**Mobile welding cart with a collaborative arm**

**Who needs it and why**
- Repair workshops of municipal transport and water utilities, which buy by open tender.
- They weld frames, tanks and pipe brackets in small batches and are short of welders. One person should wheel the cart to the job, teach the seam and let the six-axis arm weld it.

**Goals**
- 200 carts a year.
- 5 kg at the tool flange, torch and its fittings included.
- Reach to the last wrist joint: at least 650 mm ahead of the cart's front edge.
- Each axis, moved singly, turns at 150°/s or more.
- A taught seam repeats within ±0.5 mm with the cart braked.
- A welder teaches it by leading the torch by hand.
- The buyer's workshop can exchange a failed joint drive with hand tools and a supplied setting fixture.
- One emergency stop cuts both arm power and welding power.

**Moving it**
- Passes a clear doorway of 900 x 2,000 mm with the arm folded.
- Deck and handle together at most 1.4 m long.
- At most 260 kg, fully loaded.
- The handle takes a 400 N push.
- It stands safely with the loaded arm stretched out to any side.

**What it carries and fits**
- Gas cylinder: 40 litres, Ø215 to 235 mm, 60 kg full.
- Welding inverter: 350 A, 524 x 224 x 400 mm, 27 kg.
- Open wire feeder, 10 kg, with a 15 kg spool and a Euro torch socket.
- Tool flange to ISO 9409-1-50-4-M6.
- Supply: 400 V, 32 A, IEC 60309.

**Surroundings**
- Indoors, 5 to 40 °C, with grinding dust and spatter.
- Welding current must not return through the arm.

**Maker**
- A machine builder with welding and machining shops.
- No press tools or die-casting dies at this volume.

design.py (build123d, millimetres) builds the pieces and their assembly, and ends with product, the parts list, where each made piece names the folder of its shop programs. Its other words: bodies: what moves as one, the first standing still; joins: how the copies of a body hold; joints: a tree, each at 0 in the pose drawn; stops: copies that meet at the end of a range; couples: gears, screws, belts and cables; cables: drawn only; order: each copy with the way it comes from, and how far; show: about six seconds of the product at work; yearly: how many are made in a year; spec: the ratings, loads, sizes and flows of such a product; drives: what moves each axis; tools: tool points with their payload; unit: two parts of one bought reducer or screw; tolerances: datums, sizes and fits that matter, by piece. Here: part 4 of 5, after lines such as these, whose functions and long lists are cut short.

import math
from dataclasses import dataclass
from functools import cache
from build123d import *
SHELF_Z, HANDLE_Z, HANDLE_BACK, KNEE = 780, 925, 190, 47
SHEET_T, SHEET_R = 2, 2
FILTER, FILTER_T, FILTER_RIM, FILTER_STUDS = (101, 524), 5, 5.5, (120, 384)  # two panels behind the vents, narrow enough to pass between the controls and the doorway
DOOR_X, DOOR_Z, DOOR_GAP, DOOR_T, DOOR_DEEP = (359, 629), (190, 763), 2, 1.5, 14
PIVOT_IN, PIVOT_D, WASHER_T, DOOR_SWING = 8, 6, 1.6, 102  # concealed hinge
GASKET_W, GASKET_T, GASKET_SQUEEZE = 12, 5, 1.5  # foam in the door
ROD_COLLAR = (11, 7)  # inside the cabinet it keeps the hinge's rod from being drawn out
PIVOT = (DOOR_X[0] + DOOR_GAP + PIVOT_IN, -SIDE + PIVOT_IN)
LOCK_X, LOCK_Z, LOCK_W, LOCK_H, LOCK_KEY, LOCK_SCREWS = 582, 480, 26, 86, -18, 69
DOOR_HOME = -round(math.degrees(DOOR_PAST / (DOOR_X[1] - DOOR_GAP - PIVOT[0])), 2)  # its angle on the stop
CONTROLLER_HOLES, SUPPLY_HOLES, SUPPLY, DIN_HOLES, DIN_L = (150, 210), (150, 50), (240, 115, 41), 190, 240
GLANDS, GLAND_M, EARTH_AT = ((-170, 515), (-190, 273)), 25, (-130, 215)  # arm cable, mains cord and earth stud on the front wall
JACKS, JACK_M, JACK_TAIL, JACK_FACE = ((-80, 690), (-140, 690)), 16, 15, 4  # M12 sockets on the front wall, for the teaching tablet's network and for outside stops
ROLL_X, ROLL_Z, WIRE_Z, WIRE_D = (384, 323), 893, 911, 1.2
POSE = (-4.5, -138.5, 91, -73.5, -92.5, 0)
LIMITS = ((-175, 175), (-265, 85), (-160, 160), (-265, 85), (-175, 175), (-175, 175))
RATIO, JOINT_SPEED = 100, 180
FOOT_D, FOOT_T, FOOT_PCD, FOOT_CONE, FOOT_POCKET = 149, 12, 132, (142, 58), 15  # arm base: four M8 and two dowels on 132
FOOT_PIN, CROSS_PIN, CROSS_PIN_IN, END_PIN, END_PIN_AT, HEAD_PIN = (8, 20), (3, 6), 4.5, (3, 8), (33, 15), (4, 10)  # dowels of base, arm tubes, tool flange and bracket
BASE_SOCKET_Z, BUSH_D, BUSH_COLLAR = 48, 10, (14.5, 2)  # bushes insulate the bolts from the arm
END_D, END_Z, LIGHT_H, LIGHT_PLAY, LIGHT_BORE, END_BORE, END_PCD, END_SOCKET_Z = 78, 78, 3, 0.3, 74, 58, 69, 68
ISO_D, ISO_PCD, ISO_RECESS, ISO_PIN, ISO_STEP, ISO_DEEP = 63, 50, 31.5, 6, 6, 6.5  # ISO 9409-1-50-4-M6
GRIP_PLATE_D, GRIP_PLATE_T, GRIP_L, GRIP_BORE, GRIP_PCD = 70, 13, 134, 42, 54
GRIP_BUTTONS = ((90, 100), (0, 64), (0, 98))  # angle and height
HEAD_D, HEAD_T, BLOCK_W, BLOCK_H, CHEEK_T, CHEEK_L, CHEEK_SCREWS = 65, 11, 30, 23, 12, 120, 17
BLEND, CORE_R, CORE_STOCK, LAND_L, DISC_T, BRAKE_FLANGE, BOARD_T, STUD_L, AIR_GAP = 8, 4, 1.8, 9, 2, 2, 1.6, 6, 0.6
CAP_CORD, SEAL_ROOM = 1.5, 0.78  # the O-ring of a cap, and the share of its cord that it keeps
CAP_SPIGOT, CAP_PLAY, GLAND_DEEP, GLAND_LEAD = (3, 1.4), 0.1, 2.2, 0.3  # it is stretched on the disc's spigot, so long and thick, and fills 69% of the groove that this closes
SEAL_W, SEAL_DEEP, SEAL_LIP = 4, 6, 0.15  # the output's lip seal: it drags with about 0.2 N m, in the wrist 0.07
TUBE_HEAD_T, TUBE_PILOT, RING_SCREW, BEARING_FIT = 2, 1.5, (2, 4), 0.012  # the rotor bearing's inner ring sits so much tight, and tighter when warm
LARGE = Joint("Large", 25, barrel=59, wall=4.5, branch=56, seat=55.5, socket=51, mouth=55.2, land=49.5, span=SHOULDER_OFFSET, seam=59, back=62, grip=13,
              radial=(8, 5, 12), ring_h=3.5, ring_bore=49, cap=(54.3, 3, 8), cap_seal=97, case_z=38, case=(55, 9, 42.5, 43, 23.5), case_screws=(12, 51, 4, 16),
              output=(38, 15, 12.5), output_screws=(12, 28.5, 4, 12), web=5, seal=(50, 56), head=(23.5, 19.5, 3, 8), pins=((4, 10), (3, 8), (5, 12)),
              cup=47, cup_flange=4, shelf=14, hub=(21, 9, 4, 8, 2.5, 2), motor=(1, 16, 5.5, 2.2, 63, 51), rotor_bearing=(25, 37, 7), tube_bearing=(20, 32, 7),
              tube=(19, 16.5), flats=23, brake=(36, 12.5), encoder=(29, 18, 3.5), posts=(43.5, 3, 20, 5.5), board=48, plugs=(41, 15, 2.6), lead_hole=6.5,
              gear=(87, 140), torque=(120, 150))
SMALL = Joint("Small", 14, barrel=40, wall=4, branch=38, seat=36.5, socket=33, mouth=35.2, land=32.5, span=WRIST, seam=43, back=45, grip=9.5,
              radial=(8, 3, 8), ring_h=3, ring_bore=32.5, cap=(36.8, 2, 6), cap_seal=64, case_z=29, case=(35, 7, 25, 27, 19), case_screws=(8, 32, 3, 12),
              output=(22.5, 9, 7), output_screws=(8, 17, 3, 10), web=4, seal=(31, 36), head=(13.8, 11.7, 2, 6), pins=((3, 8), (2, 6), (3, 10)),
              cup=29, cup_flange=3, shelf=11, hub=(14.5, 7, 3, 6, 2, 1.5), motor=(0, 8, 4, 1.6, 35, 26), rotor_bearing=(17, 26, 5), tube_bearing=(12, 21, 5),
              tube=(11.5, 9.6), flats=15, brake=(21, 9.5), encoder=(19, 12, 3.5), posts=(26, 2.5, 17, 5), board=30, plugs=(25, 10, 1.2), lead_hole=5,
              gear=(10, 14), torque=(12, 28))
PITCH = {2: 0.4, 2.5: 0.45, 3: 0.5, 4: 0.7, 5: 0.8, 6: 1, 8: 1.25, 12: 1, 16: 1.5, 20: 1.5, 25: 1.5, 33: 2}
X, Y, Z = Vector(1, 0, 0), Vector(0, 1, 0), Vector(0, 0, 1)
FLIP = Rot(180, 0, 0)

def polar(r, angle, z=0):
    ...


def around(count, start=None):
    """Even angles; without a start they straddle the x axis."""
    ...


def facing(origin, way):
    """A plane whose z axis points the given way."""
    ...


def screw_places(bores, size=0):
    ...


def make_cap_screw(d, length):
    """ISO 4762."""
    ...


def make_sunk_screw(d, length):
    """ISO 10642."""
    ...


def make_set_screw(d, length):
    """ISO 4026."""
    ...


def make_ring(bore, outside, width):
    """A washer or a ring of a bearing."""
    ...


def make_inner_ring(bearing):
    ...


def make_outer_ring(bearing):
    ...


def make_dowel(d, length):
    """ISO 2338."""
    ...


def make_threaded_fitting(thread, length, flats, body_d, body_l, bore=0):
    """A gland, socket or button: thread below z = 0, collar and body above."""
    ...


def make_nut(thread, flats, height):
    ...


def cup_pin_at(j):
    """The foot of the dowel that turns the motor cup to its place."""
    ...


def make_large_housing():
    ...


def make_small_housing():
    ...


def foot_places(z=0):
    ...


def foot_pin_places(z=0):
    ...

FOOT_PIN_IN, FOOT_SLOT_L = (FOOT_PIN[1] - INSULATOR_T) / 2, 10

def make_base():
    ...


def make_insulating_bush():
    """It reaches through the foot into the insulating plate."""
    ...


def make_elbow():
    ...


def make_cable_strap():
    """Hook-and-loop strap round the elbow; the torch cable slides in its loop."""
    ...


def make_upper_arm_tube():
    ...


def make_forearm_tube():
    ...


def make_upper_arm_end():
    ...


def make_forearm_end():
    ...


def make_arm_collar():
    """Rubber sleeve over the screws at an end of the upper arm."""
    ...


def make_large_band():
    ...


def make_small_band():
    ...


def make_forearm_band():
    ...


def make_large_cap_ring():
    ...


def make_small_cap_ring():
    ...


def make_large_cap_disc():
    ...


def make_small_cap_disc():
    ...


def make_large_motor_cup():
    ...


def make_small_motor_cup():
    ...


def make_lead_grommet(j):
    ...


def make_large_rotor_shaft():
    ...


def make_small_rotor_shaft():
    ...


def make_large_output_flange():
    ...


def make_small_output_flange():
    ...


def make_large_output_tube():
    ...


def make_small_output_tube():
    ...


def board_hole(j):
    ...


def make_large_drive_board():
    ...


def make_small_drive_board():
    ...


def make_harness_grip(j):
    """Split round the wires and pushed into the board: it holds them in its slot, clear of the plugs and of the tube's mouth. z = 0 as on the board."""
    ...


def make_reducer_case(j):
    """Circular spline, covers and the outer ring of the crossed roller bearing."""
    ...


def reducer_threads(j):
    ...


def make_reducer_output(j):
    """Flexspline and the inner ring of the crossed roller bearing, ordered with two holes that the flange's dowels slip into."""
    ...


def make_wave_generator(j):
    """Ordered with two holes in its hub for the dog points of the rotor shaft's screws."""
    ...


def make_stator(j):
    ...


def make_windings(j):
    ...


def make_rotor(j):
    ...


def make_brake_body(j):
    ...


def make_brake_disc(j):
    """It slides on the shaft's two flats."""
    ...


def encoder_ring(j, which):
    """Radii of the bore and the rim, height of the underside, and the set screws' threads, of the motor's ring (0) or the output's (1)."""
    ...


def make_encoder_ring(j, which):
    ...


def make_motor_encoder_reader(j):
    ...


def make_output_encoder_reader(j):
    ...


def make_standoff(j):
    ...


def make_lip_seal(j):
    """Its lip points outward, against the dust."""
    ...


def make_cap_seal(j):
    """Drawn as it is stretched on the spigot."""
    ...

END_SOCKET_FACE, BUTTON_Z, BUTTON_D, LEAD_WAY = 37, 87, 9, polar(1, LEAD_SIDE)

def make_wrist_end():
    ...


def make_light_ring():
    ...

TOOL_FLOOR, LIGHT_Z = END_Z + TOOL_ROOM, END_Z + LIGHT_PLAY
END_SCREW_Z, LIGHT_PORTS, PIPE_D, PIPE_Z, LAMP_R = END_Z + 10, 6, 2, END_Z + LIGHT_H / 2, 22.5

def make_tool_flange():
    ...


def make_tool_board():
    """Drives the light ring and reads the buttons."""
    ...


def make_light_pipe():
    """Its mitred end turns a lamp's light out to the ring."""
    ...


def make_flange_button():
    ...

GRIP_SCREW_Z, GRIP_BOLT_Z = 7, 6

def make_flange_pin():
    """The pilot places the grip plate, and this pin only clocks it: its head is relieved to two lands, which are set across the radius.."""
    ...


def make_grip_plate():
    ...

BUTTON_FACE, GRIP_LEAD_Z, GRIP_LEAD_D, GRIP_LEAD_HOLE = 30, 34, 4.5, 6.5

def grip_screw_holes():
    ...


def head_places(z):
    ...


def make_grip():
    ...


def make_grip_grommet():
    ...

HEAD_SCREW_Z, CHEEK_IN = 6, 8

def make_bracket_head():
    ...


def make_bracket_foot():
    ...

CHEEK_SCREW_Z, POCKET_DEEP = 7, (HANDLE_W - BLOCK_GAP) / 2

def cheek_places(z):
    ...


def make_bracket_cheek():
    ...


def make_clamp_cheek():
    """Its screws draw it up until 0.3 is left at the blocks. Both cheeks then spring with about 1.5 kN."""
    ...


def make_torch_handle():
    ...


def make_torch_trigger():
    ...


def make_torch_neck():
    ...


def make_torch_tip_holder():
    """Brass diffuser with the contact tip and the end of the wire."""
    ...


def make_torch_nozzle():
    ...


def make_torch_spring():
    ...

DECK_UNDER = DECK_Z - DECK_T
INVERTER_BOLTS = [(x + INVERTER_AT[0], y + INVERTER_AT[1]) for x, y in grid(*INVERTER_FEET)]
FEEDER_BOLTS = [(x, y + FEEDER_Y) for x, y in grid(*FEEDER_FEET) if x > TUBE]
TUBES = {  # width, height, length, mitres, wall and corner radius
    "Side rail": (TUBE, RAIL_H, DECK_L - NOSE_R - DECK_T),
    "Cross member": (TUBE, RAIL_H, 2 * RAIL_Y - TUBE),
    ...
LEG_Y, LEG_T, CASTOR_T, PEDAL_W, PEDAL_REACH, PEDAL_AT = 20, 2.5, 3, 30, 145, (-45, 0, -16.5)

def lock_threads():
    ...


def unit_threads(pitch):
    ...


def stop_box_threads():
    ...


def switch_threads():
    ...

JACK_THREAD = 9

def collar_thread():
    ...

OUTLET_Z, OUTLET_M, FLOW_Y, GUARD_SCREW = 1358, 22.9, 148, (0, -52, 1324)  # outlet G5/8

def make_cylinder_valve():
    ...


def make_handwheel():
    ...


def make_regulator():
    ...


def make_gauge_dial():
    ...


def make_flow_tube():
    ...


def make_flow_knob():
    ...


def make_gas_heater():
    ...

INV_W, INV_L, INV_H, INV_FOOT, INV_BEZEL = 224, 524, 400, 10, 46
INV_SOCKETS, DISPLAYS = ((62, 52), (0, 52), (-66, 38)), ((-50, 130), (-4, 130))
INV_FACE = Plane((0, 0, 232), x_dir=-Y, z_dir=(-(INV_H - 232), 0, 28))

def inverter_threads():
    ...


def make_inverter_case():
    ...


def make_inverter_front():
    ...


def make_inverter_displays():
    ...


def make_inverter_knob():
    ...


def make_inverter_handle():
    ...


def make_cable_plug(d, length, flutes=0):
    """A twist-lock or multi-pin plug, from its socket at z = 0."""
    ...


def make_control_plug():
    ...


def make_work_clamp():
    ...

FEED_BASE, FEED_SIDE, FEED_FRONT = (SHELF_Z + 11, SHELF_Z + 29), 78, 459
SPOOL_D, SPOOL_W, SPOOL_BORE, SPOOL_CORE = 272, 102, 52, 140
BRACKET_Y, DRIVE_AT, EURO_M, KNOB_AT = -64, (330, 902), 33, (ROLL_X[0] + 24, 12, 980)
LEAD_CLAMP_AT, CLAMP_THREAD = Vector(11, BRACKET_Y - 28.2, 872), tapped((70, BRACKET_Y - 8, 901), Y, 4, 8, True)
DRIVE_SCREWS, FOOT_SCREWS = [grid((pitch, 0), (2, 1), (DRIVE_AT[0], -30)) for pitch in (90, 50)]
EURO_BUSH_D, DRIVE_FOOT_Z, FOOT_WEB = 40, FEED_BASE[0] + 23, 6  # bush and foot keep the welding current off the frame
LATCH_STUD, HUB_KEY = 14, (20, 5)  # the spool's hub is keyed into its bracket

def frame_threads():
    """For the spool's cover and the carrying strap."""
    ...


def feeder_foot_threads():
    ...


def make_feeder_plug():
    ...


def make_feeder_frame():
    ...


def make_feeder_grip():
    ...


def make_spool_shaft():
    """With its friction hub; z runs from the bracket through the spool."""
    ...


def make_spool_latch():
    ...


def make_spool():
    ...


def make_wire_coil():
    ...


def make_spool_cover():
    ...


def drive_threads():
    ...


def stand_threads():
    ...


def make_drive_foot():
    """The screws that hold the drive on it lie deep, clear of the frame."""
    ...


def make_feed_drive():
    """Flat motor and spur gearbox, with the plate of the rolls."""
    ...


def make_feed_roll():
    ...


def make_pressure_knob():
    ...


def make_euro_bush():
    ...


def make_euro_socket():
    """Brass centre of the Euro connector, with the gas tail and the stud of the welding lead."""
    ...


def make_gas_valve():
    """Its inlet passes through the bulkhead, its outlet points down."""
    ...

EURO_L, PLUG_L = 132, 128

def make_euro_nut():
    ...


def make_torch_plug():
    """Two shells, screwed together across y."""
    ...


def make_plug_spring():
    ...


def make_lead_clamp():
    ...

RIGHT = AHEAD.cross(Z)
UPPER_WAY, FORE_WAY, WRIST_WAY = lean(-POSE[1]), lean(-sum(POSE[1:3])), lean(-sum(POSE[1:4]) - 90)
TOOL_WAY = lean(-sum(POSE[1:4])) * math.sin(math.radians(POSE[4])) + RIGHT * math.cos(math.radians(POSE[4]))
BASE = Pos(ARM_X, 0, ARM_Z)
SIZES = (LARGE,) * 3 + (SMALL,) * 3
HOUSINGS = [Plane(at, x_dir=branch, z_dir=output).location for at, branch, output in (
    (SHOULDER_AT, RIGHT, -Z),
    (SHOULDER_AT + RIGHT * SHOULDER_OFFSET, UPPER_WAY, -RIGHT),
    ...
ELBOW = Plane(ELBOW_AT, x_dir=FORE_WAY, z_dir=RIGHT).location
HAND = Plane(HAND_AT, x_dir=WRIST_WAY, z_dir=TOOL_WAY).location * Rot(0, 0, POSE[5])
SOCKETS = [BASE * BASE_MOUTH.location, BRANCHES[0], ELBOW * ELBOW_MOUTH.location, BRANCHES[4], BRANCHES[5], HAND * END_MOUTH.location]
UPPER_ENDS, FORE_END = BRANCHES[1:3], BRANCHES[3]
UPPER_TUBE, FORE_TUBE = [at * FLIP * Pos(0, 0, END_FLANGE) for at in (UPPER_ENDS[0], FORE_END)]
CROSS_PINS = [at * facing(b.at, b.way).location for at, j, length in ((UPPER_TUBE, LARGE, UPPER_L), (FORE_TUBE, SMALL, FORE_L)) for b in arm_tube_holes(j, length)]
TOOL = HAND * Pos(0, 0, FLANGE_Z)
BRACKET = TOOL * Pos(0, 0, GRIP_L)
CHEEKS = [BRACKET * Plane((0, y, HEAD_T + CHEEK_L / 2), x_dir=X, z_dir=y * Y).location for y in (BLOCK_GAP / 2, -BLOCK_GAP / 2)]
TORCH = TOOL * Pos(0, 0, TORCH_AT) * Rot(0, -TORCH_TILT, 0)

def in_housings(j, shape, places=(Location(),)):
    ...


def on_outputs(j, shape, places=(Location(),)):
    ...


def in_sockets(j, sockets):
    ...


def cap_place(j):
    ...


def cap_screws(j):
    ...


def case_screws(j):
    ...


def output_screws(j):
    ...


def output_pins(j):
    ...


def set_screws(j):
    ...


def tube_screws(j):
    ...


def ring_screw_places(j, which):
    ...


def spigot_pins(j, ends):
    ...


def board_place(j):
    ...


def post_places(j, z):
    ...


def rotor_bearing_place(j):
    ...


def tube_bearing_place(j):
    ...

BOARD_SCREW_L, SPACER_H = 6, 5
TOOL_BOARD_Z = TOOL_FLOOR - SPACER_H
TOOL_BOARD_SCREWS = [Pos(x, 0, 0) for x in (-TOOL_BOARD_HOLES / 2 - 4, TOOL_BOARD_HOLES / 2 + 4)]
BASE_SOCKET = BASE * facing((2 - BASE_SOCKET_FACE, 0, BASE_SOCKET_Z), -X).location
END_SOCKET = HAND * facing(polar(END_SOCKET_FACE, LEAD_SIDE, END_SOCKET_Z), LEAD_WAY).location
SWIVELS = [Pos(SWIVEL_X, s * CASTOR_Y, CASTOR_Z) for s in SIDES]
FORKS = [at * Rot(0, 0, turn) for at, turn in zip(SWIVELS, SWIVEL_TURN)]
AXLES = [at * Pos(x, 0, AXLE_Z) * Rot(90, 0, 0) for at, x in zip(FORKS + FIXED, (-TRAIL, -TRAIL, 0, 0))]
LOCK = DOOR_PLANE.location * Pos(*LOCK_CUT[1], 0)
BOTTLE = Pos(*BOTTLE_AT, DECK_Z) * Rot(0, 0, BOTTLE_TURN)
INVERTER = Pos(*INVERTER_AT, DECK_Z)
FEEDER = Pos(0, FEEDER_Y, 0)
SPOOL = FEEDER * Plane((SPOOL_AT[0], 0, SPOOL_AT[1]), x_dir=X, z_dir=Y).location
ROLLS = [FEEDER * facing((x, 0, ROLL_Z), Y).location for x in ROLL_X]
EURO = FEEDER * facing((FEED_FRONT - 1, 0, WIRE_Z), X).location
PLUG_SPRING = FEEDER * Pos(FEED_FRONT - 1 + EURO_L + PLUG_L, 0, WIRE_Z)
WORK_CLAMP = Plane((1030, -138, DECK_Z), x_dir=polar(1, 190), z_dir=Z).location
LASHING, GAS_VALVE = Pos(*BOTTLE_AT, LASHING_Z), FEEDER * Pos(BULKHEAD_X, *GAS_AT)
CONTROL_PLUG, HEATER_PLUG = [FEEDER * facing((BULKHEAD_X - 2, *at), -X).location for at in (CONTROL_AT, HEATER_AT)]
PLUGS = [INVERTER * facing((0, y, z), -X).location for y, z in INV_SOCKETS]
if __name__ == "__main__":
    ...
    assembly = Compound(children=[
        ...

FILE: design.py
        BOTTLE * facing(Vector(GUARD_SCREW) + X * 7, X).location * make_nut(6, 10, 5.2),  # Guard nut-1
        BOTTLE * make_cylinder_valve(),  # Cylinder valve-1
        BOTTLE * make_handwheel(),  # Handwheel-1
        BOTTLE * make_regulator(),  # Regulator-1
        BOTTLE * facing((-12, 98, OUTLET_Z + 66), -X).location * make_gauge_dial(),  # Gauge dial-1
        BOTTLE * Pos(0, FLOW_Y, OUTLET_Z + 22) * make_flow_tube(),  # Flow tube-1
        BOTTLE * facing((0, FLOW_Y, OUTLET_Z), -X).location * make_flow_knob(),  # Flow knob-1
        BOTTLE * facing((0, 98, OUTLET_Z), X).location * make_gas_heater(),  # Gas heater-1
        INVERTER * make_inverter_case(),  # Inverter case-1
        INVERTER * make_inverter_front(),  # Inverter front-1
        *[INVERTER * INV_FACE.location * Pos(*at, -4) * make_inverter_displays() for at in DISPLAYS],  # Inverter display
        INVERTER * INV_FACE.location * Pos(72, 84, -2) * make_inverter_knob(),  # Inverter knob-1
        *[INVERTER * Pos(x, 0, INV_H) * make_inverter_handle() for x in (30, INV_L - 50)],  # Inverter handle
        PLUGS[0] * make_cable_plug(30, 44),  # Plus plug-1
        PLUGS[1] * make_control_plug(),  # Control plug-1
        PLUGS[2] * make_cable_plug(30, 44),  # Minus plug-1
        *[Pos(x, y, DECK_UNDER - WASHER_T) * make_ring(8.4, 16, WASHER_T) for x, y in INVERTER_BOLTS],  # Inverter washer
        *[Pos(x, y, DECK_UNDER - WASHER_T) * FLIP * make_cap_screw(8, 16) for x, y in INVERTER_BOLTS],  # Inverter bolt
        FEEDER * make_feeder_frame(),  # Feeder frame-1
        *[Pos(x, y, SHELF_Z - SHEET_T - WASHER_T) * make_ring(6.4, 12, WASHER_T) for x, y in FEEDER_BOLTS],  # Feeder washer
        *[Pos(x, y, SHELF_Z - SHEET_T - WASHER_T) * FLIP * make_cap_screw(6, 12) for x, y in FEEDER_BOLTS],  # Feeder bolt
        FEEDER * make_feeder_grip(),  # Feeder grip-1
        CONTROL_PLUG * make_feeder_plug(),  # Feeder plug-1
        HEATER_PLUG * make_cable_plug(12, 24),  # Heater plug-1
        GAS_VALVE * make_gas_valve(),  # Gas valve-1
        GAS_VALVE * facing((-2, 0, 0), -X).location * make_nut(12, 17, 6),  # Valve nut-1
        FEEDER * make_feed_drive(),  # Feed drive-1
        FEEDER * make_drive_foot(),  # Drive foot-1
        *[FEEDER * Pos(x, y, DRIVE_FOOT_Z - FOOT_WEB) * FLIP * make_cap_screw(6, 16) for x, y in FOOT_SCREWS],  # Foot screw
        *[FEEDER * Pos(x, y, FEED_BASE[0]) * FLIP * make_cap_screw(6, 12) for x, y in DRIVE_SCREWS],  # Drive screw
        *[at * make_feed_roll() for at in ROLLS],  # Feed roll
        FEEDER * facing(KNOB_AT, X).location * make_pressure_knob(),  # Pressure knob-1
        FEEDER * make_euro_bush(),  # Euro bush-1
        FEEDER * make_euro_socket(),  # Euro socket-1
        SPOOL * make_spool_shaft(),  # Spool shaft-1
        SPOOL * Pos(0, 0, SPOOL_W / 2 + 0.5) * Rot(0, 0, 55) * make_spool_latch(),  # Spool latch-1
        SPOOL * make_spool(),  # Spool-1
        SPOOL * make_wire_coil(),  # Wire coil-1
        FEEDER * make_spool_cover(),  # Spool cover-1
        *[FEEDER * Pos(b.at + Z * z) * make_cap_screw(4, 10) for b, z in zip(frame_threads(), (1.5, 1.5, 3))],  # Feeder screw
        FEEDER * make_lead_clamp(),  # Lead clamp-1
        FEEDER * facing(CLAMP_THREAD.at - Y * 2, -Y).location * make_cap_screw(4, 8),  # Clamp screw-1
        EURO * make_euro_nut(),  # Euro nut-1
        EURO * Pos(0, 0, EURO_L) * make_torch_plug(),  # Torch plug-1
        PLUG_SPRING * make_plug_spring(),  # Plug spring-1
        WORK_CLAMP * make_work_clamp(),  # Work clamp-1

        BASE * make_base(),  # Base-1
        *[BASE * Pos(p) * make_insulating_bush() for p in foot_places(FOOT_T)],  # Insulating bush
        *[BASE * Pos(p) * make_cap_screw(8, 30) for p in foot_places(FOOT_T + BUSH_COLLAR[1])],  # Base bolt
        *[BASE * Pos(p) * make_dowel(*FOOT_PIN) for p in foot_pin_places(FOOT_PIN_IN - FOOT_PIN[1])],  # Base pin
        BASE_SOCKET * make_threaded_fitting(20, 9, 0, 26, 40, 9),  # Base socket-1
        ELBOW * make_elbow(),  # Elbow-1
        ELBOW * make_cable_strap(),  # Cable strap-1
        UPPER_TUBE * make_upper_arm_tube(),  # Upper arm tube-1
        *[at * make_upper_arm_end() for at in UPPER_ENDS],  # Upper arm end
        *[at * Pos(0, 0, LARGE.grip) * FLIP * make_arm_collar() for at in UPPER_ENDS],  # Arm collar
        FORE_TUBE * make_forearm_tube(),  # Forearm tube-1
        FORE_END * make_forearm_end(),  # Forearm end-1
        FORE_END * make_forearm_band(),  # Forearm band-1
        *[at * make_dowel(*CROSS_PIN) for at in CROSS_PINS],  # Cross pin
        *[at * make_large_band() for at in SOCKETS[:3]],  # Large band
        *[at * make_small_band() for at in SOCKETS[3:]],  # Small band
        *in_sockets(LARGE, SOCKETS[:3] + UPPER_ENDS),  # Large socket screw
        *in_sockets(SMALL, SOCKETS[3:] + [FORE_END]),  # Small socket screw

        *in_housings(LARGE, make_large_housing()),  # Large housing
        *in_housings(LARGE, make_large_cap_ring(), [cap_place(LARGE)]),  # Large cap ring
        *in_housings(LARGE, make_large_cap_disc(), [cap_place(LARGE)]),  # Large cap disc
        *in_housings(LARGE, make_cap_seal(LARGE), [Pos(0, 0, GLAND_DEEP / 2 - LARGE.back)]),  # Large cap seal
        *cap_screws(LARGE),  # Large cap screw
        *in_housings(LARGE, make_reducer_case(LARGE)),  # Large reducer case
        *on_outputs(LARGE, make_reducer_output(LARGE)),  # Large output bearing ring
        *in_housings(LARGE, make_wave_generator(LARGE)),  # Large wave generator
        *case_screws(LARGE),  # Large case screw
        *in_housings(LARGE, make_large_motor_cup()),  # Large motor cup
        *in_housings(LARGE, make_lead_grommet(LARGE)),  # Large lead grommet
        *in_housings(LARGE, make_stator(LARGE)),  # Large stator
        *in_housings(LARGE, make_windings(LARGE)),  # Large windings
        *in_housings(LARGE, make_rotor(LARGE)),  # Large rotor
        *in_housings(LARGE, make_large_rotor_shaft()),  # Large rotor shaft
        *set_screws(LARGE),  # Large set screw
        *in_housings(LARGE, make_inner_ring(LARGE.rotor_bearing), rotor_bearing_place(LARGE)),  # Large rotor bearing inner
        *in_housings(LARGE, make_outer_ring(LARGE.rotor_bearing), rotor_bearing_place(LARGE)),  # Large rotor bearing outer
        *on_outputs(LARGE, make_inner_ring(LARGE.tube_bearing), tube_bearing_place(LARGE)),  # Large tube bearing inner
        *in_housings(LARGE, make_outer_ring(LARGE.tube_bearing), tube_bearing_place(LARGE)),  # Large tube bearing outer
        *on_outputs(LARGE, make_large_output_flange()),  # Large output flange
        *on_outputs(LARGE, make_large_output_tube()),  # Large output tube
        *in_housings(LARGE, make_lip_seal(LARGE)),  # Large seal
        *tube_screws(LARGE),  # Large tube screw
        *spigot_pins(LARGE, UPPER_ENDS),  # Large spigot pin
        *in_housings(LARGE, make_dowel(*LARGE.pins[1]), [Pos(cup_pin_at(LARGE))]),  # Large cup pin
        *output_screws(LARGE),  # Large output screw
        *output_pins(LARGE),  # Large output pin
        *in_housings(LARGE, make_brake_body(LARGE)),  # Large brake
        *in_housings(LARGE, make_brake_disc(LARGE)),  # Large brake disc
        *in_housings(LARGE, make_standoff(LARGE), post_places(LARGE, LARGE.brake_z - BRAKE_FLANGE)),  # Large standoff
        *in_housings(LARGE, make_encoder_ring(LARGE, 0)),  # Large motor encoder ring
        *in_housings(LARGE, make_set_screw(*RING_SCREW), ring_screw_places(LARGE, 0)),  # Large motor ring screw
        *in_housings(LARGE, make_motor_encoder_reader(LARGE)),  # Large motor encoder reader
        *on_outputs(LARGE, make_encoder_ring(LARGE, 1)),  # Large output encoder ring
        *on_outputs(LARGE, make_set_screw(*RING_SCREW), ring_screw_places(LARGE, 1)),  # Large output ring screw
        *in_housings(LARGE, make_output_encoder_reader(LARGE)),  # Large output encoder reader
        *in_housings(LARGE, make_large_drive_board(), board_place(LARGE)),  # Large drive board
        *in_housings(LARGE, make_harness_grip(LARGE), board_place(LARGE)),  # Large harness grip
        *in_housings(LARGE, make_cap_screw(LARGE.posts[1], BOARD_SCREW_L), post_places(LARGE, LARGE.board_z - BOARD_T)),  # Large board screw

        *in_housings(SMALL, make_small_housing()),  # Small housing
        *in_housings(SMALL, make_small_cap_ring(), [cap_place(SMALL)]),  # Small cap ring
        *in_housings(SMALL, make_small_cap_disc(), [cap_place(SMALL)]),  # Small cap disc
        *in_housings(SMALL, make_cap_seal(SMALL), [Pos(0, 0, GLAND_DEEP / 2 - SMALL.back)]),  # Small cap seal
        *cap_screws(SMALL),  # Small cap screw
        *in_housings(SMALL, make_reducer_case(SMALL)),  # Small reducer case
        *on_outputs(SMALL, make_reducer_output(SMALL)),  # Small output bearing ring
        *in_housings(SMALL, make_wave_generator(SMALL)),  # Small wave generator
        *case_screws(SMALL),  # Small case screw
        *in_housings(SMALL, make_small_motor_cup()),  # Small motor cup
        *in_housings(SMALL, make_lead_grommet(SMALL)),  # Small lead grommet
        *in_housings(SMALL, make_stator(SMALL)),  # Small stator
        *in_housings(SMALL, make_windings(SMALL)),  # Small windings
        *in_housings(SMALL, make_rotor(SMALL)),  # Small rotor
        *in_housings(SMALL, make_small_rotor_shaft()),  # Small rotor shaft
        *set_screws(SMALL),  # Small set screw

        *in_housings(SMALL, make_inner_ring(SMALL.rotor_bearing), rotor_bearing_place(SMALL)),  # Small rotor bearing inner
        *in_housings(SMALL, make_outer_ring(SMALL.rotor_bearing), rotor_bearing_place(SMALL)),  # Small rotor bearing outer
        *on_outputs(SMALL, make_inner_ring(SMALL.tube_bearing), tube_bearing_place(SMALL)),  # Small tube bearing inner
        *in_housings(SMALL, make_outer_ring(SMALL.tube_bearing), tube_bearing_place(SMALL)),  # Small tube bearing outer
        *on_outputs(SMALL, make_small_output_flange()),  # Small output flange
        *on_outputs(SMALL, make_small_output_tube()),  # Small output tube
        *in_housings(SMALL, make_lip_seal(SMALL)),  # Small seal
        *tube_screws(SMALL),  # Small tube screw
        *spigot_pins(SMALL, [FORE_END]),  # Small spigot pin
        *in_housings(SMALL, make_dowel(*SMALL.pins[1]), [Pos(cup_pin_at(SMALL))]),  # Small cup pin
        *output_screws(SMALL),  # Small output screw
        *output_pins(SMALL),  # Small output pin
        *in_housings(SMALL, make_brake_body(SMALL)),  # Small brake
        *in_housings(SMALL, make_brake_disc(SMALL)),  # Small brake disc
        *in_housings(SMALL, make_standoff(SMALL), post_places(SMALL, SMALL.brake_z - BRAKE_FLANGE)),  # Small standoff
        *in_housings(SMALL, make_encoder_ring(SMALL, 0)),  # Small motor encoder ring
        *in_housings(SMALL, make_set_screw(*RING_SCREW), ring_screw_places(SMALL, 0)),  # Small motor ring screw
        *in_housings(SMALL, make_motor_encoder_reader(SMALL)),  # Small motor encoder reader
        *on_outputs(SMALL, make_encoder_ring(SMALL, 1)),  # Small output encoder ring
        *on_outputs(SMALL, make_set_screw(*RING_SCREW), ring_screw_places(SMALL, 1)),  # Small output ring screw
        *in_housings(SMALL, make_output_encoder_reader(SMALL)),  # Small output encoder reader
        *in_housings(SMALL, make_small_drive_board(), board_place(SMALL)),  # Small drive board
        *in_housings(SMALL, make_harness_grip(SMALL), board_place(SMALL)),  # Small harness grip
        *in_housings(SMALL, make_cap_screw(SMALL.posts[1], BOARD_SCREW_L), post_places(SMALL, SMALL.board_z - BOARD_T)),  # Small board screw

        HAND * make_wrist_end(),  # Wrist end-1
        HAND * Pos(polar(*END_PIN_AT, END_Z - END_PIN[1] / 2)) * make_dowel(*END_PIN),  # Wrist pin-1
        HAND * Pos(0, 0, LIGHT_Z) * make_light_ring(),  # Light ring-1
        *[HAND * Rot(0, 0, a) * make_light_pipe() for a in around(LIGHT_PORTS)],  # Light pipe
        HAND * make_tool_flange(),  # Tool flange-1
        *[HAND * Pos(polar(END_PCD / 2, a, END_SCREW_Z)) * make_cap_screw(3, 16) for a in around(6, 0)],  # Flange screw
        HAND * Pos(0, 0, TOOL_BOARD_Z) * FLIP * make_tool_board(),  # Tool board-1
        *[HAND * at * Pos(0, 0, TOOL_BOARD_Z) * make_ring(2.7, 5, SPACER_H) for at in TOOL_BOARD_SCREWS],  # Board spacer
        *[HAND * at * Pos(0, 0, TOOL_BOARD_Z - BOARD_T) * FLIP * make_cap_screw(2.5, 10) for at in TOOL_BOARD_SCREWS],  # Tool board screw
        HAND * facing((0, END_D / 2, BUTTON_Z), Y).location * make_flange_button(),  # Flange button-1
        END_SOCKET * make_threaded_fitting(12, 8, 0, 14, 22, 4),  # Tool socket-1
        TOOL * Pos(polar(ISO_PCD / 2, 90)) * make_flange_pin(),  # Flange pin-1
        TOOL * make_grip_plate(),  # Grip plate-1
        *[TOOL * Pos(polar(ISO_PCD / 2, a, GRIP_BOLT_Z)) * make_cap_screw(6, 12) for a in around(4)],  # Grip bolt
        TOOL * make_grip(),  # Grip-1
        TOOL * make_grip_grommet(),  # Grip grommet-1
        *[TOOL * at * make_sunk_screw(4, 12) for at in screw_places(grip_screw_holes(), 4)],  # Grip screw
        TOOL * facing(polar(BUTTON_FACE, GRIP_BUTTONS[0][0], GRIP_BUTTONS[0][1]), Y).location * make_threaded_fitting(12, 10, 0, 14, 3),  # Guide button-1
        *[TOOL * facing(polar(BUTTON_FACE, a, z), X).location * make_threaded_fitting(12, 10, 0, 14, 4) for a, z in GRIP_BUTTONS[1:]],  # Teach button
        BRACKET * make_bracket_head(),  # Bracket head-1
        *[BRACKET * Pos(p) * make_cap_screw(4, 14) for p in head_places(HEAD_SCREW_Z)],  # Head screw
        BRACKET * Pos(polar(GRIP_PCD / 2, 270, -HEAD_PIN[1] / 2)) * make_dowel(*HEAD_PIN),  # Head pin-1
        CHEEKS[0] * make_bracket_cheek(),  # Bracket cheek-1
        CHEEKS[1] * make_clamp_cheek(),  # Clamp cheek-1
        BRACKET * Pos(0, 0, HEAD_T + CHEEK_L - BLOCK_H) * make_bracket_foot(),  # Bracket foot-1
        *[at * Pos(p) * make_cap_screw(5, 16) for at in CHEEKS for p in cheek_places(CHEEK_SCREW_Z)],  # Cheek screw
        TORCH * make_torch_handle(),  # Torch handle-1
        TORCH * make_torch_trigger(),  # Torch trigger-1
        TORCH * make_torch_neck(),  # Torch neck-1
        TORCH * make_torch_tip_holder(),  # Contact tip-1
        TORCH * make_torch_nozzle(),  # Nozzle-1
        TORCH * make_torch_spring(),  # Torch spring-1
    ])


# ---- The product

WHITE, CREAM, STEEL, BLUE, BLACK = "#e9ebf4 paint", "#e8e7e4 paint", "mild steel S235", "#0c4aa6 paint", "#15181d plastic"
CAST, BAR = "aluminium A356", "aluminium 6061-T6"


def made(name, material, finish, **more):
    return {name: {"folder": name.lower().replace(" ", "_"), "material": material, "finish": finish, **more}}


def unit(sold_as, *parts):
    """The pieces of one bought unit: name, material, finish, grams and, last, further words."""
    return {p[0]: {"bought": sold_as, "material": p[1], "finish": p[2], "grams": p[3], **(p[4] if len(p) > 4 else {})} for p in parts}


def standard(**names):
    return {name.replace("_", " "): {"bought": size} for name, size in names.items()}


def thread(male, d, start, end, pitch=None):
    return {"male": male, "d": d, "pitch": pitch or PITCH[d], "from": list(start), "to": list(end)}


def threads(bores):
    return {"threads": [thread(False, b.tap or b.d, b.at, b.at + b.way * (b.thread or b.depth)) for b in bores if b.tap or b.flat]}


def threaded(*each):
    return {"threads": [thread(*t) for t in each]}


def stem(d, length):
    return {"threads": [thread(True, d, (0, 0, 0), (0, 0, -length))]}


def bearing_name(sizes):
    return {(12, 21, 5): "BEARING 6801", (17, 26, 5): "BEARING 6803", (20, 32, 7): "BEARING 6804", (25, 37, 7): "BEARING 6805"}[sizes]


def joint_pieces(j):
    n, big = j.name, j is LARGE
    reducer = f"strain wave reducer with crossed roller bearing, short hollow unit {j.size} of the high-torque series, {RATIO} to 1, {j.gear[0]} N m at 2000 rpm, {j.gear[1]} on average, bore {2 * j.output[2]:g}"
    motor = "frameless torque motor 85 x 16, 48 V, 1.7 N m at 3000 rpm, 13.4 A, peak 16.5 A" if big else "frameless torque motor 50 x 8, 48 V, 0.25 N m at 3000 rpm, 2.1 A, peak 3.4 A"
    brake = "thin spring-applied brake 2 N m, 24 V 8 W, bore 25 with two flats" if big else "thin spring-applied brake 0.4 N m, 24 V 5 W, bore 17 with two flats"
    _, size, length, flats = j.posts
    post = {"threads": [thread(True, size, (0, 0, 0), (0, 0, -STUD_L)), thread(False, size, (0, 0, length), (0, 0, length - 6))]}
    return {
        **made(f"{n} housing", CAST, CREAM), **made(f"{n} cap ring", BAR, "#f04a1e paint"), **made(f"{n} cap disc", BAR, CREAM),
        **made(f"{n} motor cup", BAR, "aluminium"), **made(f"{n} rotor shaft", "aluminium 7075-T6", "aluminium"), **made(f"{n} output flange", BAR, "aluminium"),
        **made(f"{n} output tube", "aluminium 7075-T6", "aluminium"), **made(f"{n} drive board", "FR4", "green"), **made(f"{n} band", "silicone", "#e8e7e4 plastic"),
        **unit(reducer, (f"{n} reducer case", "alloy steel", "grey steel", 1180 if big else 340), (f"{n} wave generator", "alloy steel", "bright steel", 100 if big else 34),
               (f"{n} output bearing ring", "bearing steel", "bright steel", 420 if big else 95, threads(reducer_threads(j)))),
        **unit(motor, (f"{n} stator", "laminated silicon steel", "steel", 202 if big else 40), (f"{n} windings", "copper, potted", "copper", 185 if big else 33),
               (f"{n} rotor", "steel ring with neodymium magnets", "nickel", 141 if big else 33)),
        **unit(brake, (f"{n} brake", "steel", "blackened steel", 270 if big else 85), (f"{n} brake disc", "steel", "steel", 45 if big else 14)),
        **unit(f"magnetic ring encoder {2 * j.encoder[0]}, 17 bit, 3.3 V", (f"{n} motor encoder ring", "steel", "dark grey", 38 if big else 19, threads(encoder_ring(j, 0)[3])),
               (f"{n} motor encoder reader", "epoxy", "black plastic", 1)),
        **unit(f"magnetic ring encoder {2 * j.encoder[1]}, absolute 19 bit, 3.3 V", (f"{n} output encoder ring", "steel", "dark grey", 16 if big else 8, threads(encoder_ring(j, 1)[3])),
               (f"{n} output encoder reader", "epoxy", "black plastic", 0.2)),
        **unit(f"low-friction lip seal without spring, NBR, {2 * j.seal[0]} x {2 * j.seal[1]} x {SEAL_W}, greased", (f"{n} seal", "NBR rubber", "black rubber", 6 if big else 3)),
        **unit(f"split strain-relief grommet for a hole of {2 * board_hole(j):g}", (f"{n} harness grip", "silicone", "black rubber", 1.3 if big else 0.4)),
        **unit("set screw with dog point ISO 4028 M%gx%g" % j.hub[2:4], (f"{n} set screw", "alloy steel", "blackened steel", 0.6 if big else 0.25, stem(j.hub[2], j.hub[3] - j.hub[5]))),
        **unit(f"silicone sleeve grommet for a hole of {j.lead_hole}", (f"{n} lead grommet", "silicone", "black rubber", 0.1)),
        **unit(f"brass board pillar M{size} x {length} with a stud of {STUD_L}", (f"{n} standoff", "brass", "brass", 4.3 if big else 2.7, post)),
        **standard(**{f"{n} {name}": size for name, size in {
            "cap screw": "ISO10642 M%gx%g" % j.cap[1:], "socket screw": "ISO10642 M%gx%g" % j.radial[1:], "case screw": "ISO4762 M%gx%g" % j.case_screws[2:],
            "output screw": "ISO4762 M%gx%g" % j.output_screws[2:], "tube screw": "ISO4762 M%gx%g" % j.head[2:], "board screw": f"ISO4762 M{size}x{BOARD_SCREW_L}",
            "motor ring screw": "ISO4026 M%gx%g" % RING_SCREW, "output ring screw": "ISO4026 M%gx%g" % RING_SCREW,
            "spigot pin": "ISO2338 %gx%g" % j.pins[0], "cup pin": "ISO2338 %gx%g" % j.pins[1], "output pin": "ISO2338 %gx%g" % j.pins[2],
            "rotor bearing inner": bearing_name(j.rotor_bearing), "rotor bearing outer": bearing_name(j.rotor_bearing),
            "tube bearing inner": bearing_name(j.tube_bearing), "tube bearing outer": bearing_name(j.tube_bearing),
            "cap seal": f"ORING {j.cap_seal}x{CAP_CORD}"}.items()}),
    }


WELDED = [*TUBES, "Deck", "Skirt", "Rear strip", "Castor plate", "Handle cap", "Handle bar", "Rail cap", "Side panel", "Divider", "Cabinet shell", "Vent wall", "Front wall",
          "Door jamb", "Door frame", "Door lip", "Door stop", "Cylinder collar", "Lashing anchor", "Lashing eye", "Pedestal", "Pedestal top"]
PIPE = 1.814  # 14 threads an inch
ZINC, TYRE = ("zinc steel", "zinc steel"), ("polyurethane", "#f09a38 plastic", 110)
BOTTLE_UNIT = unit("gas cylinder 40 l, 150 bar, argon with 20% CO2, with valve and guard", ("Gas cylinder", "steel", "#8b9c94 paint", 58000, threaded((False, 28, (0, 0, 1330), (0, 0, 1300), PIPE))),
                   ("Cylinder valve", "brass", "#6d6152 paint", 480, threaded((True, 28, (0, 0, 1330), (0, 0, 1305), PIPE), (True, OUTLET_M, (0, 30, OUTLET_Z), (0, 50, OUTLET_Z), PIPE))),
                   ("Valve guard", "steel", "#76868c paint", 600), ("Handwheel", "aluminium", "#1560b0 paint", 70))
REGULATOR_UNIT = unit("heated gas regulator with gauge and flowmeter, G5/8, 25 l/min, heater 36 V 100 W with thermostat and thermal fuse",
                      ("Regulator", "brass", "chrome", 1100, threaded((False, OUTLET_M, (0, 36, OUTLET_Z), (0, 50, OUTLET_Z), PIPE))),
                      ("Gauge dial", "aluminium", "white paint", 5), ("Flow tube", "PC", "clear", 25), ("Flow knob", "ABS", BLACK, 12), ("Gas heater", "bakelite", BLACK, 180))
INVERTER_UNIT = unit("MIG/MAG welding inverter 350 A, 3 x 400 V 14 kVA, with its own breaker, fan and thermal cut-out", ("Inverter case", "steel", BLUE, 25000, threads(inverter_threads())),
                     ("Inverter front", "ABS V0", "#10202e plastic", 1400),
                     ("Inverter display", "PC", "#59656c plastic", 5), ("Inverter knob", "aluminium", "aluminium", 10), ("Inverter handle", "ABS V0", "#10202e plastic", 130),
                     ("Plus plug", "rubber on brass", "#6a1c2a plastic", 110), ("Control plug", "zinc", "#12607a paint", 90), ("Minus plug", "rubber on brass", BLACK, 110))
FEEDER_UNIT = unit("open wire feeder frame with friction spool hub, insulated Euro socket, control and heater plugs", ("Feeder grip", "PVC", BLACK, 7),
                   ("Feeder plug", "zinc", "#12607a paint", 60), ("Heater plug", "PA6", BLACK, 6),
                   ("Feeder frame", "steel", BLUE, 5200, threads([*frame_threads(), *feeder_foot_threads(), CLAMP_THREAD])),
                   ("Euro bush", "PA66 GF30", BLACK, 6, threaded((False, EURO_M, (FEED_FRONT - 7, 0, WIRE_Z), (FEED_FRONT - 1, 0, WIRE_Z)))),
                   ("Euro socket", "brass", "brass", 200, threaded((True, EURO_M, (FEED_FRONT - 7, 0, WIRE_Z), (FEED_FRONT + 11, 0, WIRE_Z)))),
                   ("Spool shaft", "PA6", "#c8343c plastic", 300, threaded((False, 12, (0, 0, SPOOL_W / 2 + 0.5), (0, 0, SPOOL_W / 2 - 1.5 - LATCH_STUD)))),
                   ("Spool cover", "PVC", "clear", 90))
DRIVE_UNIT = unit("four-roll wire feed gear motor 24 V 80 W, 1.5 to 20 m/min", ("Feed roll", "steel", "blackened steel", 90),
                  ("Feed drive", "aluminium", "#b9bec4 paint", 3300, {"threads": [*threads(stand_threads())["threads"], thread(True, 8, KNOB_AT, Vector(KNOB_AT) + X * 16)]}))
SPOOL_UNIT = unit("spool of 15 kg coppered welding wire 1.2", ("Spool", "PS", "#262d36 plastic", 650), ("Wire coil", "steel", "copper", 15000))
PLUG_UNIT = unit("Euro plug of the torch, with its cable guard", ("Euro nut", "PA6", BLACK, 220, threaded((False, EURO_M, (0, 0, 0), (0, 0, 14)))),
                 ("Torch plug", "PA6", "#0f62b4 plastic", 160), ("Plug spring", "steel", "black rubber", 110))
TORCH_UNIT = unit("air-cooled MIG torch 350 A with 3 m cable", ("Torch handle", "PA6", "#0f62b4 plastic", 260), ("Torch trigger", "PA6", BLACK, 10), ("Torch neck", "copper", BLACK, 190),
                  ("Contact tip", "brass", "brass", 55), ("Nozzle", "copper", "nickel", 75), ("Torch spring", "steel", "black rubber", 90))
JACK_THREADS = threaded((True, JACK_M, (0, 0, 0), (0, 0, -JACK_TAIL)), (False, 12, (0, 0, JACK_FACE), (0, 0, JACK_FACE - JACK_THREAD)))
PIECES = {
    **{k: v for name in WELDED for k, v in made(name, STEEL, WHITE).items()},
    **made("Door", "steel DC01", WHITE), **made("Hinge rod", "stainless steel 304", "stainless steel"), **made("Mounting plate", STEEL, "zinc steel"),
    **made("Insulating plate", "phenolic laminate", "#c9c8a8 plastic"),
    **made("Base", BAR, CREAM), **made("Elbow", CAST, CREAM), **made("Upper arm tube", BAR, CREAM), **made("Forearm tube", BAR, CREAM),
    **made("Upper arm end", BAR, "aluminium"), **made("Forearm end", BAR, CREAM), **made("Arm collar", "silicone", "#94a2b0 plastic"),
    **made("Forearm band", "silicone", "#e8e7e4 plastic"), **made("Wrist end", BAR, "#dcdcdc paint"), **made("Light ring", "acrylic", "#f6f8f8 plastic"),
    **made("Tool flange", BAR, "aluminium"), **made("Tool board", "FR4", "green"), **made("Grip plate", BAR, "aluminium"), **made("Grip", BAR, "#10141a paint"),
    **made("Bracket head", BAR, "aluminium"), **made("Bracket cheek", BAR, "aluminium"), **made("Clamp cheek", BAR, "aluminium"), **made("Bracket foot", BAR, "aluminium"),
    **joint_pieces(LARGE), **joint_pieces(SMALL), **BOTTLE_UNIT, **REGULATOR_UNIT, **INVERTER_UNIT, **FEEDER_UNIT, **DRIVE_UNIT, **SPOOL_UNIT, **PLUG_UNIT, **TORCH_UNIT,
    **unit("rubber bumper ring for 219 bottles", ("Cylinder bumper", "rubber", "black rubber", 160)), **unit("cable clamp 36 x 70", ("Lead clamp", "PA6", BLACK, 20)),
    **unit("polyester rope 8, 3 m, 10 kN", ("Cylinder lashing", "webbing", "#3c444e fabric", 130)),
    **unit("gas solenoid valve 2/2, 24 V 7 W, shut at rest, with hose tails and a neck M12 x 1", ("Gas valve", "brass", "brass", 150, threaded((True, 12, (0, 0, 0), (-14, 0, 0))))),
    **unit("thin nut M12 x 1", ("Valve nut", "brass", "brass", 7, threaded((False, 12, (0, 0, 0), (0, 0, 6))))),
    **unit("insulating bush 8.2 x 10 x 14 with collar, glass epoxy G11", ("Insulating bush", "epoxy", "#c9c8a8 plastic", 1)),
    **unit("insulating dowel %g x %g, ground glass epoxy G11" % FOOT_PIN, ("Base pin", "epoxy", "#c9c8a8 plastic", 2)),
    **unit("diamond dowel pin, hardened and ground: shank 6 m6 x 6, head 5.98 x 6", ("Flange pin", "steel", "steel", 2)),
    **unit("silicone sleeve grommet 4.5 for a hole of 6.5", ("Grip grommet", "silicone", "black rubber", 0.2)),
    **unit("insulating foot of the wire drive", ("Drive foot", "PA66 GF30", BLACK, 90, threads(drive_threads()))),
    **unit("pressure knob M8 with its spring", ("Pressure knob", "PA6", BLACK, 40, threaded((False, 8, (0, 0, 0), (0, 0, 20))))),
    **unit("bar screw M12 x 1 of the spool hub", ("Spool latch", "zinc", "chrome", 70, stem(12, LATCH_STUD))),
    **unit("plug IEC 60309, 400 V 32 A, five poles with earth", ("Mains plug", "PA6 V0", "#b8262c plastic", 280)),
    **unit("braked swivel castor 100 with a long pedal, orange polyurethane tread on a grey centre, 150 kg", ("Swivel plate", *ZINC, 295), ("Swivel fork", *ZINC, 362), ("Brake pedal", "zinc steel", "black paint", 70),
           ("Rear hub", "PP", "#7e8894 plastic", 90), ("Rear tyre", *TYRE)),
    **unit("rigid castor 100, orange polyurethane tread on a grey centre, 150 kg", ("Fixed fork", *ZINC, 430), ("Front hub", "PP", "#7e8894 plastic", 90), ("Front tyre", *TYRE)),
    **unit("flush cabinet lock 86 x 26", ("Lock case", "zinc", "#b4bcc6 paint", 110, threads(lock_threads())), ("Lock cam", "zinc", "chrome", 45)),
    **unit("fixing bridge of the cabinet lock", ("Lock bridge", *ZINC, 6)),
    **unit("weld stud 6 x 12", ("Chain stud", "steel", "zinc steel", 3)),
    **unit("toothed lock washer DIN 6798 A for M6", ("Earth washer", "spring steel", "zinc steel", 0.6)),
    **unit("earth stud M6 x 12 for welding", ("Earth stud", "steel", "copper", 3, threaded((True, 6, (0, 0, 0.8), (0, 0, 12))))),
    **unit("weld stud M6 x 10", ("Filter stud", "steel", "copper", 2.5, threaded((True, 6, (0, 0, 0.8), (0, 0, 10))))),
    **unit(f"self-adhesive sealing strip {GASKET_W} x {GASKET_T}, soft closed-cell EPDM foam", ("Door gasket", "EPDM foam", "black rubber", 12)),
    **unit("filter panel %g x %g, mat G3 between steel meshes of 1 mm" % FILTER, ("Vent filter", "filter felt", "#20242a fabric", 125)),
    **unit(f"set collar {PIVOT_D} x %g x %g" % ROD_COLLAR, ("Rod collar", *ZINC, 4, threads([collar_thread()]))),
    **unit("robot controller 230 V 30 W, 16 in, 16 out, Ethernet, monitored two-channel stop and guard circuits 24 V, brake chopper for 48 V",
           ("Controller", "aluminium", "#3a3f46 paint", 2100, threads(unit_threads(CONTROLLER_HOLES)))),
    **unit("enclosed power supply 230 V to 48 V 1000 W, 21 A, with fan and finger-safe terminals", ("Power supply", "aluminium", "aluminium", 1300, threads(unit_threads(SUPPLY_HOLES)))),
    **unit(f"DIN rail 35 x 7.5, {DIN_L} long", ("DIN rail", *ZINC, 80)),
    **unit("main switch, four poles with earth terminal, 400 V 32 A", ("Main switch", "PA6 V0", "grey plastic", 240, threads(switch_threads()))),
    **unit("red and yellow handle of the main switch, for a padlock", ("Switch handle", "PA6 V0", "#e5223a plastic", 45)),
    **unit("circuit breaker, two poles, 230 V C10", ("Breaker", "PA6 V0", "light grey plastic", 210)),
    **unit("rail fuse holder with fuse 10 x 38, 15 A, 125 V DC", ("Arm fuse", "PA6 V0", "light grey plastic", 65)),
    **unit("safety contactor 48 V DC 25 A with mirror contact, coil 24 V", ("Contactor", "PA6 V0", "dark grey plastic", 330)),
    **unit("contactor, three poles, 400 V 40 A with mirror contact, coil 24 V", ("Welder contactor", "PA6 V0", "dark grey plastic", 380)),
    **unit("rail terminals 6 mm2 with earth terminal, five ways", ("Terminals", "PA6 V0", "grey plastic", 60)),
    **unit("button box with two-channel emergency stop, 24 V",
           ("Stop box", "ABS V0", "#f2c23a plastic", 180, threads(stop_box_threads())),
           ("Stop button", "ABS V0", "#e5223a plastic", 30)),
    **unit("sealed panel socket M12, coding D, 4 poles, for Ethernet, IP67", ("Network socket", "brass", "nickel", 21, JACK_THREADS)),
    **unit("sealed panel socket M12, coding A, 8 poles, 30 V 2 A, IP67", ("Safety socket", "brass", "nickel", 21, JACK_THREADS)),
    **unit("lock nut M16 x 1.5", ("Socket nut", "brass", "nickel", 2.8, threaded((False, JACK_M, (0, 0, 0), (0, 0, 3))))),
    **unit("sealing cap for an M12 socket", ("Socket cap", "PA6", BLACK, 2, stem(12, JACK_THREAD - 0.5))),
    **unit("bridging plug M12, coding A, 8 poles, 30 V 2 A", ("Bridging plug", "PA6", BLACK, 14, stem(12, JACK_THREAD - 0.5))),
    **unit("gland M25 x 1.5 for cables of 9 to 15", ("Gland", "PA6", BLACK, 17, stem(GLAND_M, 9))),
    **unit("gland nut M25 x 1.5", ("Gland nut", "PA6", BLACK, 3, threaded((False, GLAND_M, (0, 0, 0), (0, 0, 6))))),
    **unit("rubber sleeve grommet 15 for a hole of 20", ("Divider grommet", "rubber", "black rubber", 2)),
    **unit("rubber sleeve grommet 32 for a hole of 40", ("Bay grommet", "rubber", "black rubber", 7)),
    **unit("rubber sleeve grommet 8 for a hole of 12", ("Stop grommet", "rubber", "black rubber", 1)),
    **unit("work clamp 500 A", ("Work clamp", "steel", "zinc steel", 380)),
    **unit("keyed circular connector M20, 48 V 20 A and bus, with plug", ("Base socket", "zinc", "nickel", 70, stem(20, 9))),
    **unit("keyed circular connector M12, 8 poles, with plug", ("Tool socket", "PA6", BLACK, 14, stem(12, 8))),
    **unit("sealed push button 9, 24 V", ("Flange button", "stainless steel", "stainless steel", 3)),
    **unit("sealed push button M12, 24 V, black", ("Guide button", "stainless steel", "#59606a paint", 6, stem(12, 10))),
    **unit("sealed push button M12, 24 V, orange", ("Teach button", "stainless steel", "#e8683c plastic", 6, stem(12, 10))),
    **unit("light pipe 2 x 15, mitred", ("Light pipe", "acrylic", "clear", 0.05)), **unit("spacer sleeve 2.7 x 5 x 5", ("Board spacer", "PA6", "white plastic", 0.1)),
    **unit("hook-and-loop cable strap 25 wide, with a loop", ("Cable strap", "webbing", "black fabric", 10)),
    **standard(Hinge_washer="NYLON M6", Castor_bolt="ISO4762 M8x12", Plate_standoff="STANDOFF M5x10", Plate_screw="ISO4762 M5x10", Unit_screw="ISO4762 M4x8", Rail_screw="ISO4762 M4x6",
               Stop_box_screw="ISO4762 M4x10", Base_bolt="ISO4762 M8x30", Flange_screw="ISO4762 M3x16", Tool_board_screw="ISO4762 M2.5x10",
               Grip_bolt="ISO4762 M6x12", Grip_screw="ISO10642 M4x12", Head_screw="ISO4762 M4x14", Cheek_screw="ISO4762 M5x16", Lock_screw="ISO4762 M3x8",
               Drive_screw="ISO4762 M6x12", Foot_screw="ISO4762 M6x16", Feeder_screw="ISO4762 M4x10", Clamp_screw="ISO4762 M4x8", Guard_screw="ISO4762 M6x20", Guard_nut="ISO4032 M6", Earth_nut="ISO4032 M6",
               Filter_nut="ISO4035 M6", Collar_screw="ISO4026 M3x3", Switch_screw="ISO4762 M4x16", Feeder_bolt="ISO4762 M6x12", Feeder_washer="ISO7089 M6",
               Inverter_bolt="ISO4762 M8x16", Inverter_washer="ISO7089 M8", Cross_pin="ISO2338 %gx%g" % CROSS_PIN, Wrist_pin="ISO2338 %gx%g" % END_PIN, Head_pin="ISO2338 %gx%g" % HEAD_PIN),
}


def copies(name, count=1, batch=0):
    return [f"{name}-{batch * count + k + 1}" for k in range(count)]


def ones(*names):
    return [f"{name}-1" for name in names]


def whole(pieces, **counts):
    return [c for name in pieces for c in copies(name, counts.get(name.replace(" ", "_"), 1))]


def of(k, *names):
    """The copies of these pieces in joint k."""
    j = SIZES[k]
    count = {"cap screw": 4, "socket screw": j.radial[0], "case screw": j.case_screws[0], "output screw": j.output_screws[0], "set screw": 2,
             "standoff": 3, "board screw": 3, "tube screw": 3, "output ring screw": 2, "output pin": 2}
    return [c for name in names for c in copies(f"{j.name} {name}", count.get(name, 1), k % 3)]


def end_screws(j, k):
    return copies(f"{j.name} socket screw", j.radial[0], 3 + k)


def end_pin(j, k):
    return f"{j.name} spigot pin-{4 + k}"


def point(at, p=(0, 0, 0)):
    return [round(v, 3) for v in (at * Pos(Vector(p))).position]


def way(at, v=Z):
    return [round(c, 6) for c in ((at * Pos(Vector(v))).position - at.position).normalized()]


LINKS = ("cart", "shoulder", "upper arm", "forearm", "wrist 1", "wrist 2", "tool")
HOUSED_IN, OUTPUT_ON = (1, 2, 2, 3, 4, 5), (0, 1, 3, 4, 5, 6)
AXES = (Z, -RIGHT, -RIGHT, -RIGHT, -WRIST_WAY, TOOL_WAY)
STILL = ("housing", "cap ring", "cap disc", "cap seal", "cap screw", "reducer case", "case screw", "motor cup", "lead grommet", "stator", "windings", "rotor bearing outer", "brake", "standoff",
         "motor encoder reader", "output encoder reader", "drive board", "board screw", "seal", "cup pin", "harness grip")
SPINNING = ("wave generator", "rotor", "rotor shaft", "set screw", "rotor bearing inner", "tube bearing outer", "brake disc", "motor encoder ring", "motor ring screw")
OUTPUT = ("output bearing ring", "output flange", "output tube", "tube screw", "output screw", "output pin", "spigot pin", "tube bearing inner", "output encoder ring", "output ring screw",
          "socket screw", "band")
WHEELS = [(f"{end} wheel {k + 1}", [f"{end.title()} hub-{k + 1}", f"{end.title()} tyre-{k + 1}"]) for end in ("rear", "front") for k in range(2)]
UPPER_PINS, FORE_PINS = copies("Cross pin", 4), copies("Cross pin", 2, 2)
BODIES = {link: [] for link in LINKS}
for k in range(6):
    BODIES[LINKS[HOUSED_IN[k]]] += of(k, *STILL)
    BODIES[LINKS[OUTPUT_ON[k]]] += of(k, *OUTPUT)
    BODIES[f"rotor {k + 1}"] = of(k, *SPINNING)
BODIES["upper arm"] += ["Upper arm tube-1", *copies("Upper arm end", 2), *copies("Arm collar", 2), *end_screws(LARGE, 0), *end_screws(LARGE, 1), end_pin(LARGE, 0), end_pin(LARGE, 1), *UPPER_PINS]
BODIES["forearm"] += [*ones("Elbow", "Cable strap", "Forearm tube", "Forearm end", "Forearm band"), *end_screws(SMALL, 0), end_pin(SMALL, 0), *FORE_PINS]
BODIES["tool"] += whole(["Wrist end", "Wrist pin", "Light ring", "Light pipe", "Tool flange", "Flange screw", "Tool board", "Board spacer", "Tool board screw", "Flange button", "Tool socket",
                         "Flange pin", "Grip plate", "Grip bolt", "Grip", "Grip grommet", "Grip screw", "Guide button", "Teach button",
                         "Bracket head", "Head pin", "Head screw", "Bracket cheek", "Clamp cheek", "Bracket foot", "Cheek screw", *TORCH_UNIT],
                        Light_pipe=LIGHT_PORTS, Flange_screw=6, Board_spacer=2, Tool_board_screw=2, Grip_bolt=4, Grip_screw=4, Teach_button=2, Head_screw=4, Cheek_screw=8)
BODIES.update({"door": whole(["Door", "Door gasket", "Lock case", "Lock bridge", "Lock screw"], Lock_bridge=2, Lock_screw=2) + ["Earth stud-3", "Earth washer-3", "Earth nut-3"],
               "lock": ones("Lock cam"), "spool": ones(*SPOOL_UNIT), **dict(WHEELS),
               **{f"{body} {k}": [f"{name}-{k}"] for k in (1, 2) for body, name in (("swivel", "Swivel fork"), ("pedal", "Brake pedal"), ("feed roll", "Feed roll"))}})


def hinge(name, on, moves, at, axis=None, **more):
    return {"name": name, "type": "hinge", "on": on, "moves": moves, "at": point(at), "axis": list(axis) if axis else way(at), **more}

JOINTS = [
    *[hinge(f"J{k + 1}", LINKS[k], LINKS[k + 1], HOUSINGS[k], AXES[k], range=[end - POSE[k] for end in LIMITS[k]]) for k in range(6)],
    *[hinge(f"J{k + 1} rotor", LINKS[HOUSED_IN[k]], f"rotor {k + 1}", HOUSINGS[k], AXES[k]) for k in range(6)],
    *[hinge(f"swivel {k + 1}", "cart", f"swivel {k + 1}", SWIVELS[k]) for k in range(2)],
    *[hinge(name, f"swivel {k + 1}" if k < 2 else "cart", name, AXLES[k]) for k, (name, _) in enumerate(WHEELS)],
    hinge("door", "cart", "door", Pos(*PIVOT, DOOR_Z[0]), -Z, range=[DOOR_HOME, DOOR_SWING]),
    hinge("lock", "door", "lock", LOCK * Pos(0, -LOCK_KEY, 0), range=[0, 90], holds_by=["Lock cam-1", "Lock case-1"]),
    *[hinge(f"pedal {k + 1}", f"swivel {k + 1}", f"pedal {k + 1}", FORKS[k] * facing(PEDAL_AT, -Y).location, range=[0, 15], holds_by=[f"Brake pedal-{k + 1}", f"Swivel fork-{k + 1}"]) for k in range(2)],
    hinge("spool", "cart", "spool", SPOOL),
    *[hinge(f"wire feed {k + 1}", "cart", f"feed roll {k + 1}", ROLLS[k]) for k in range(2)],
]
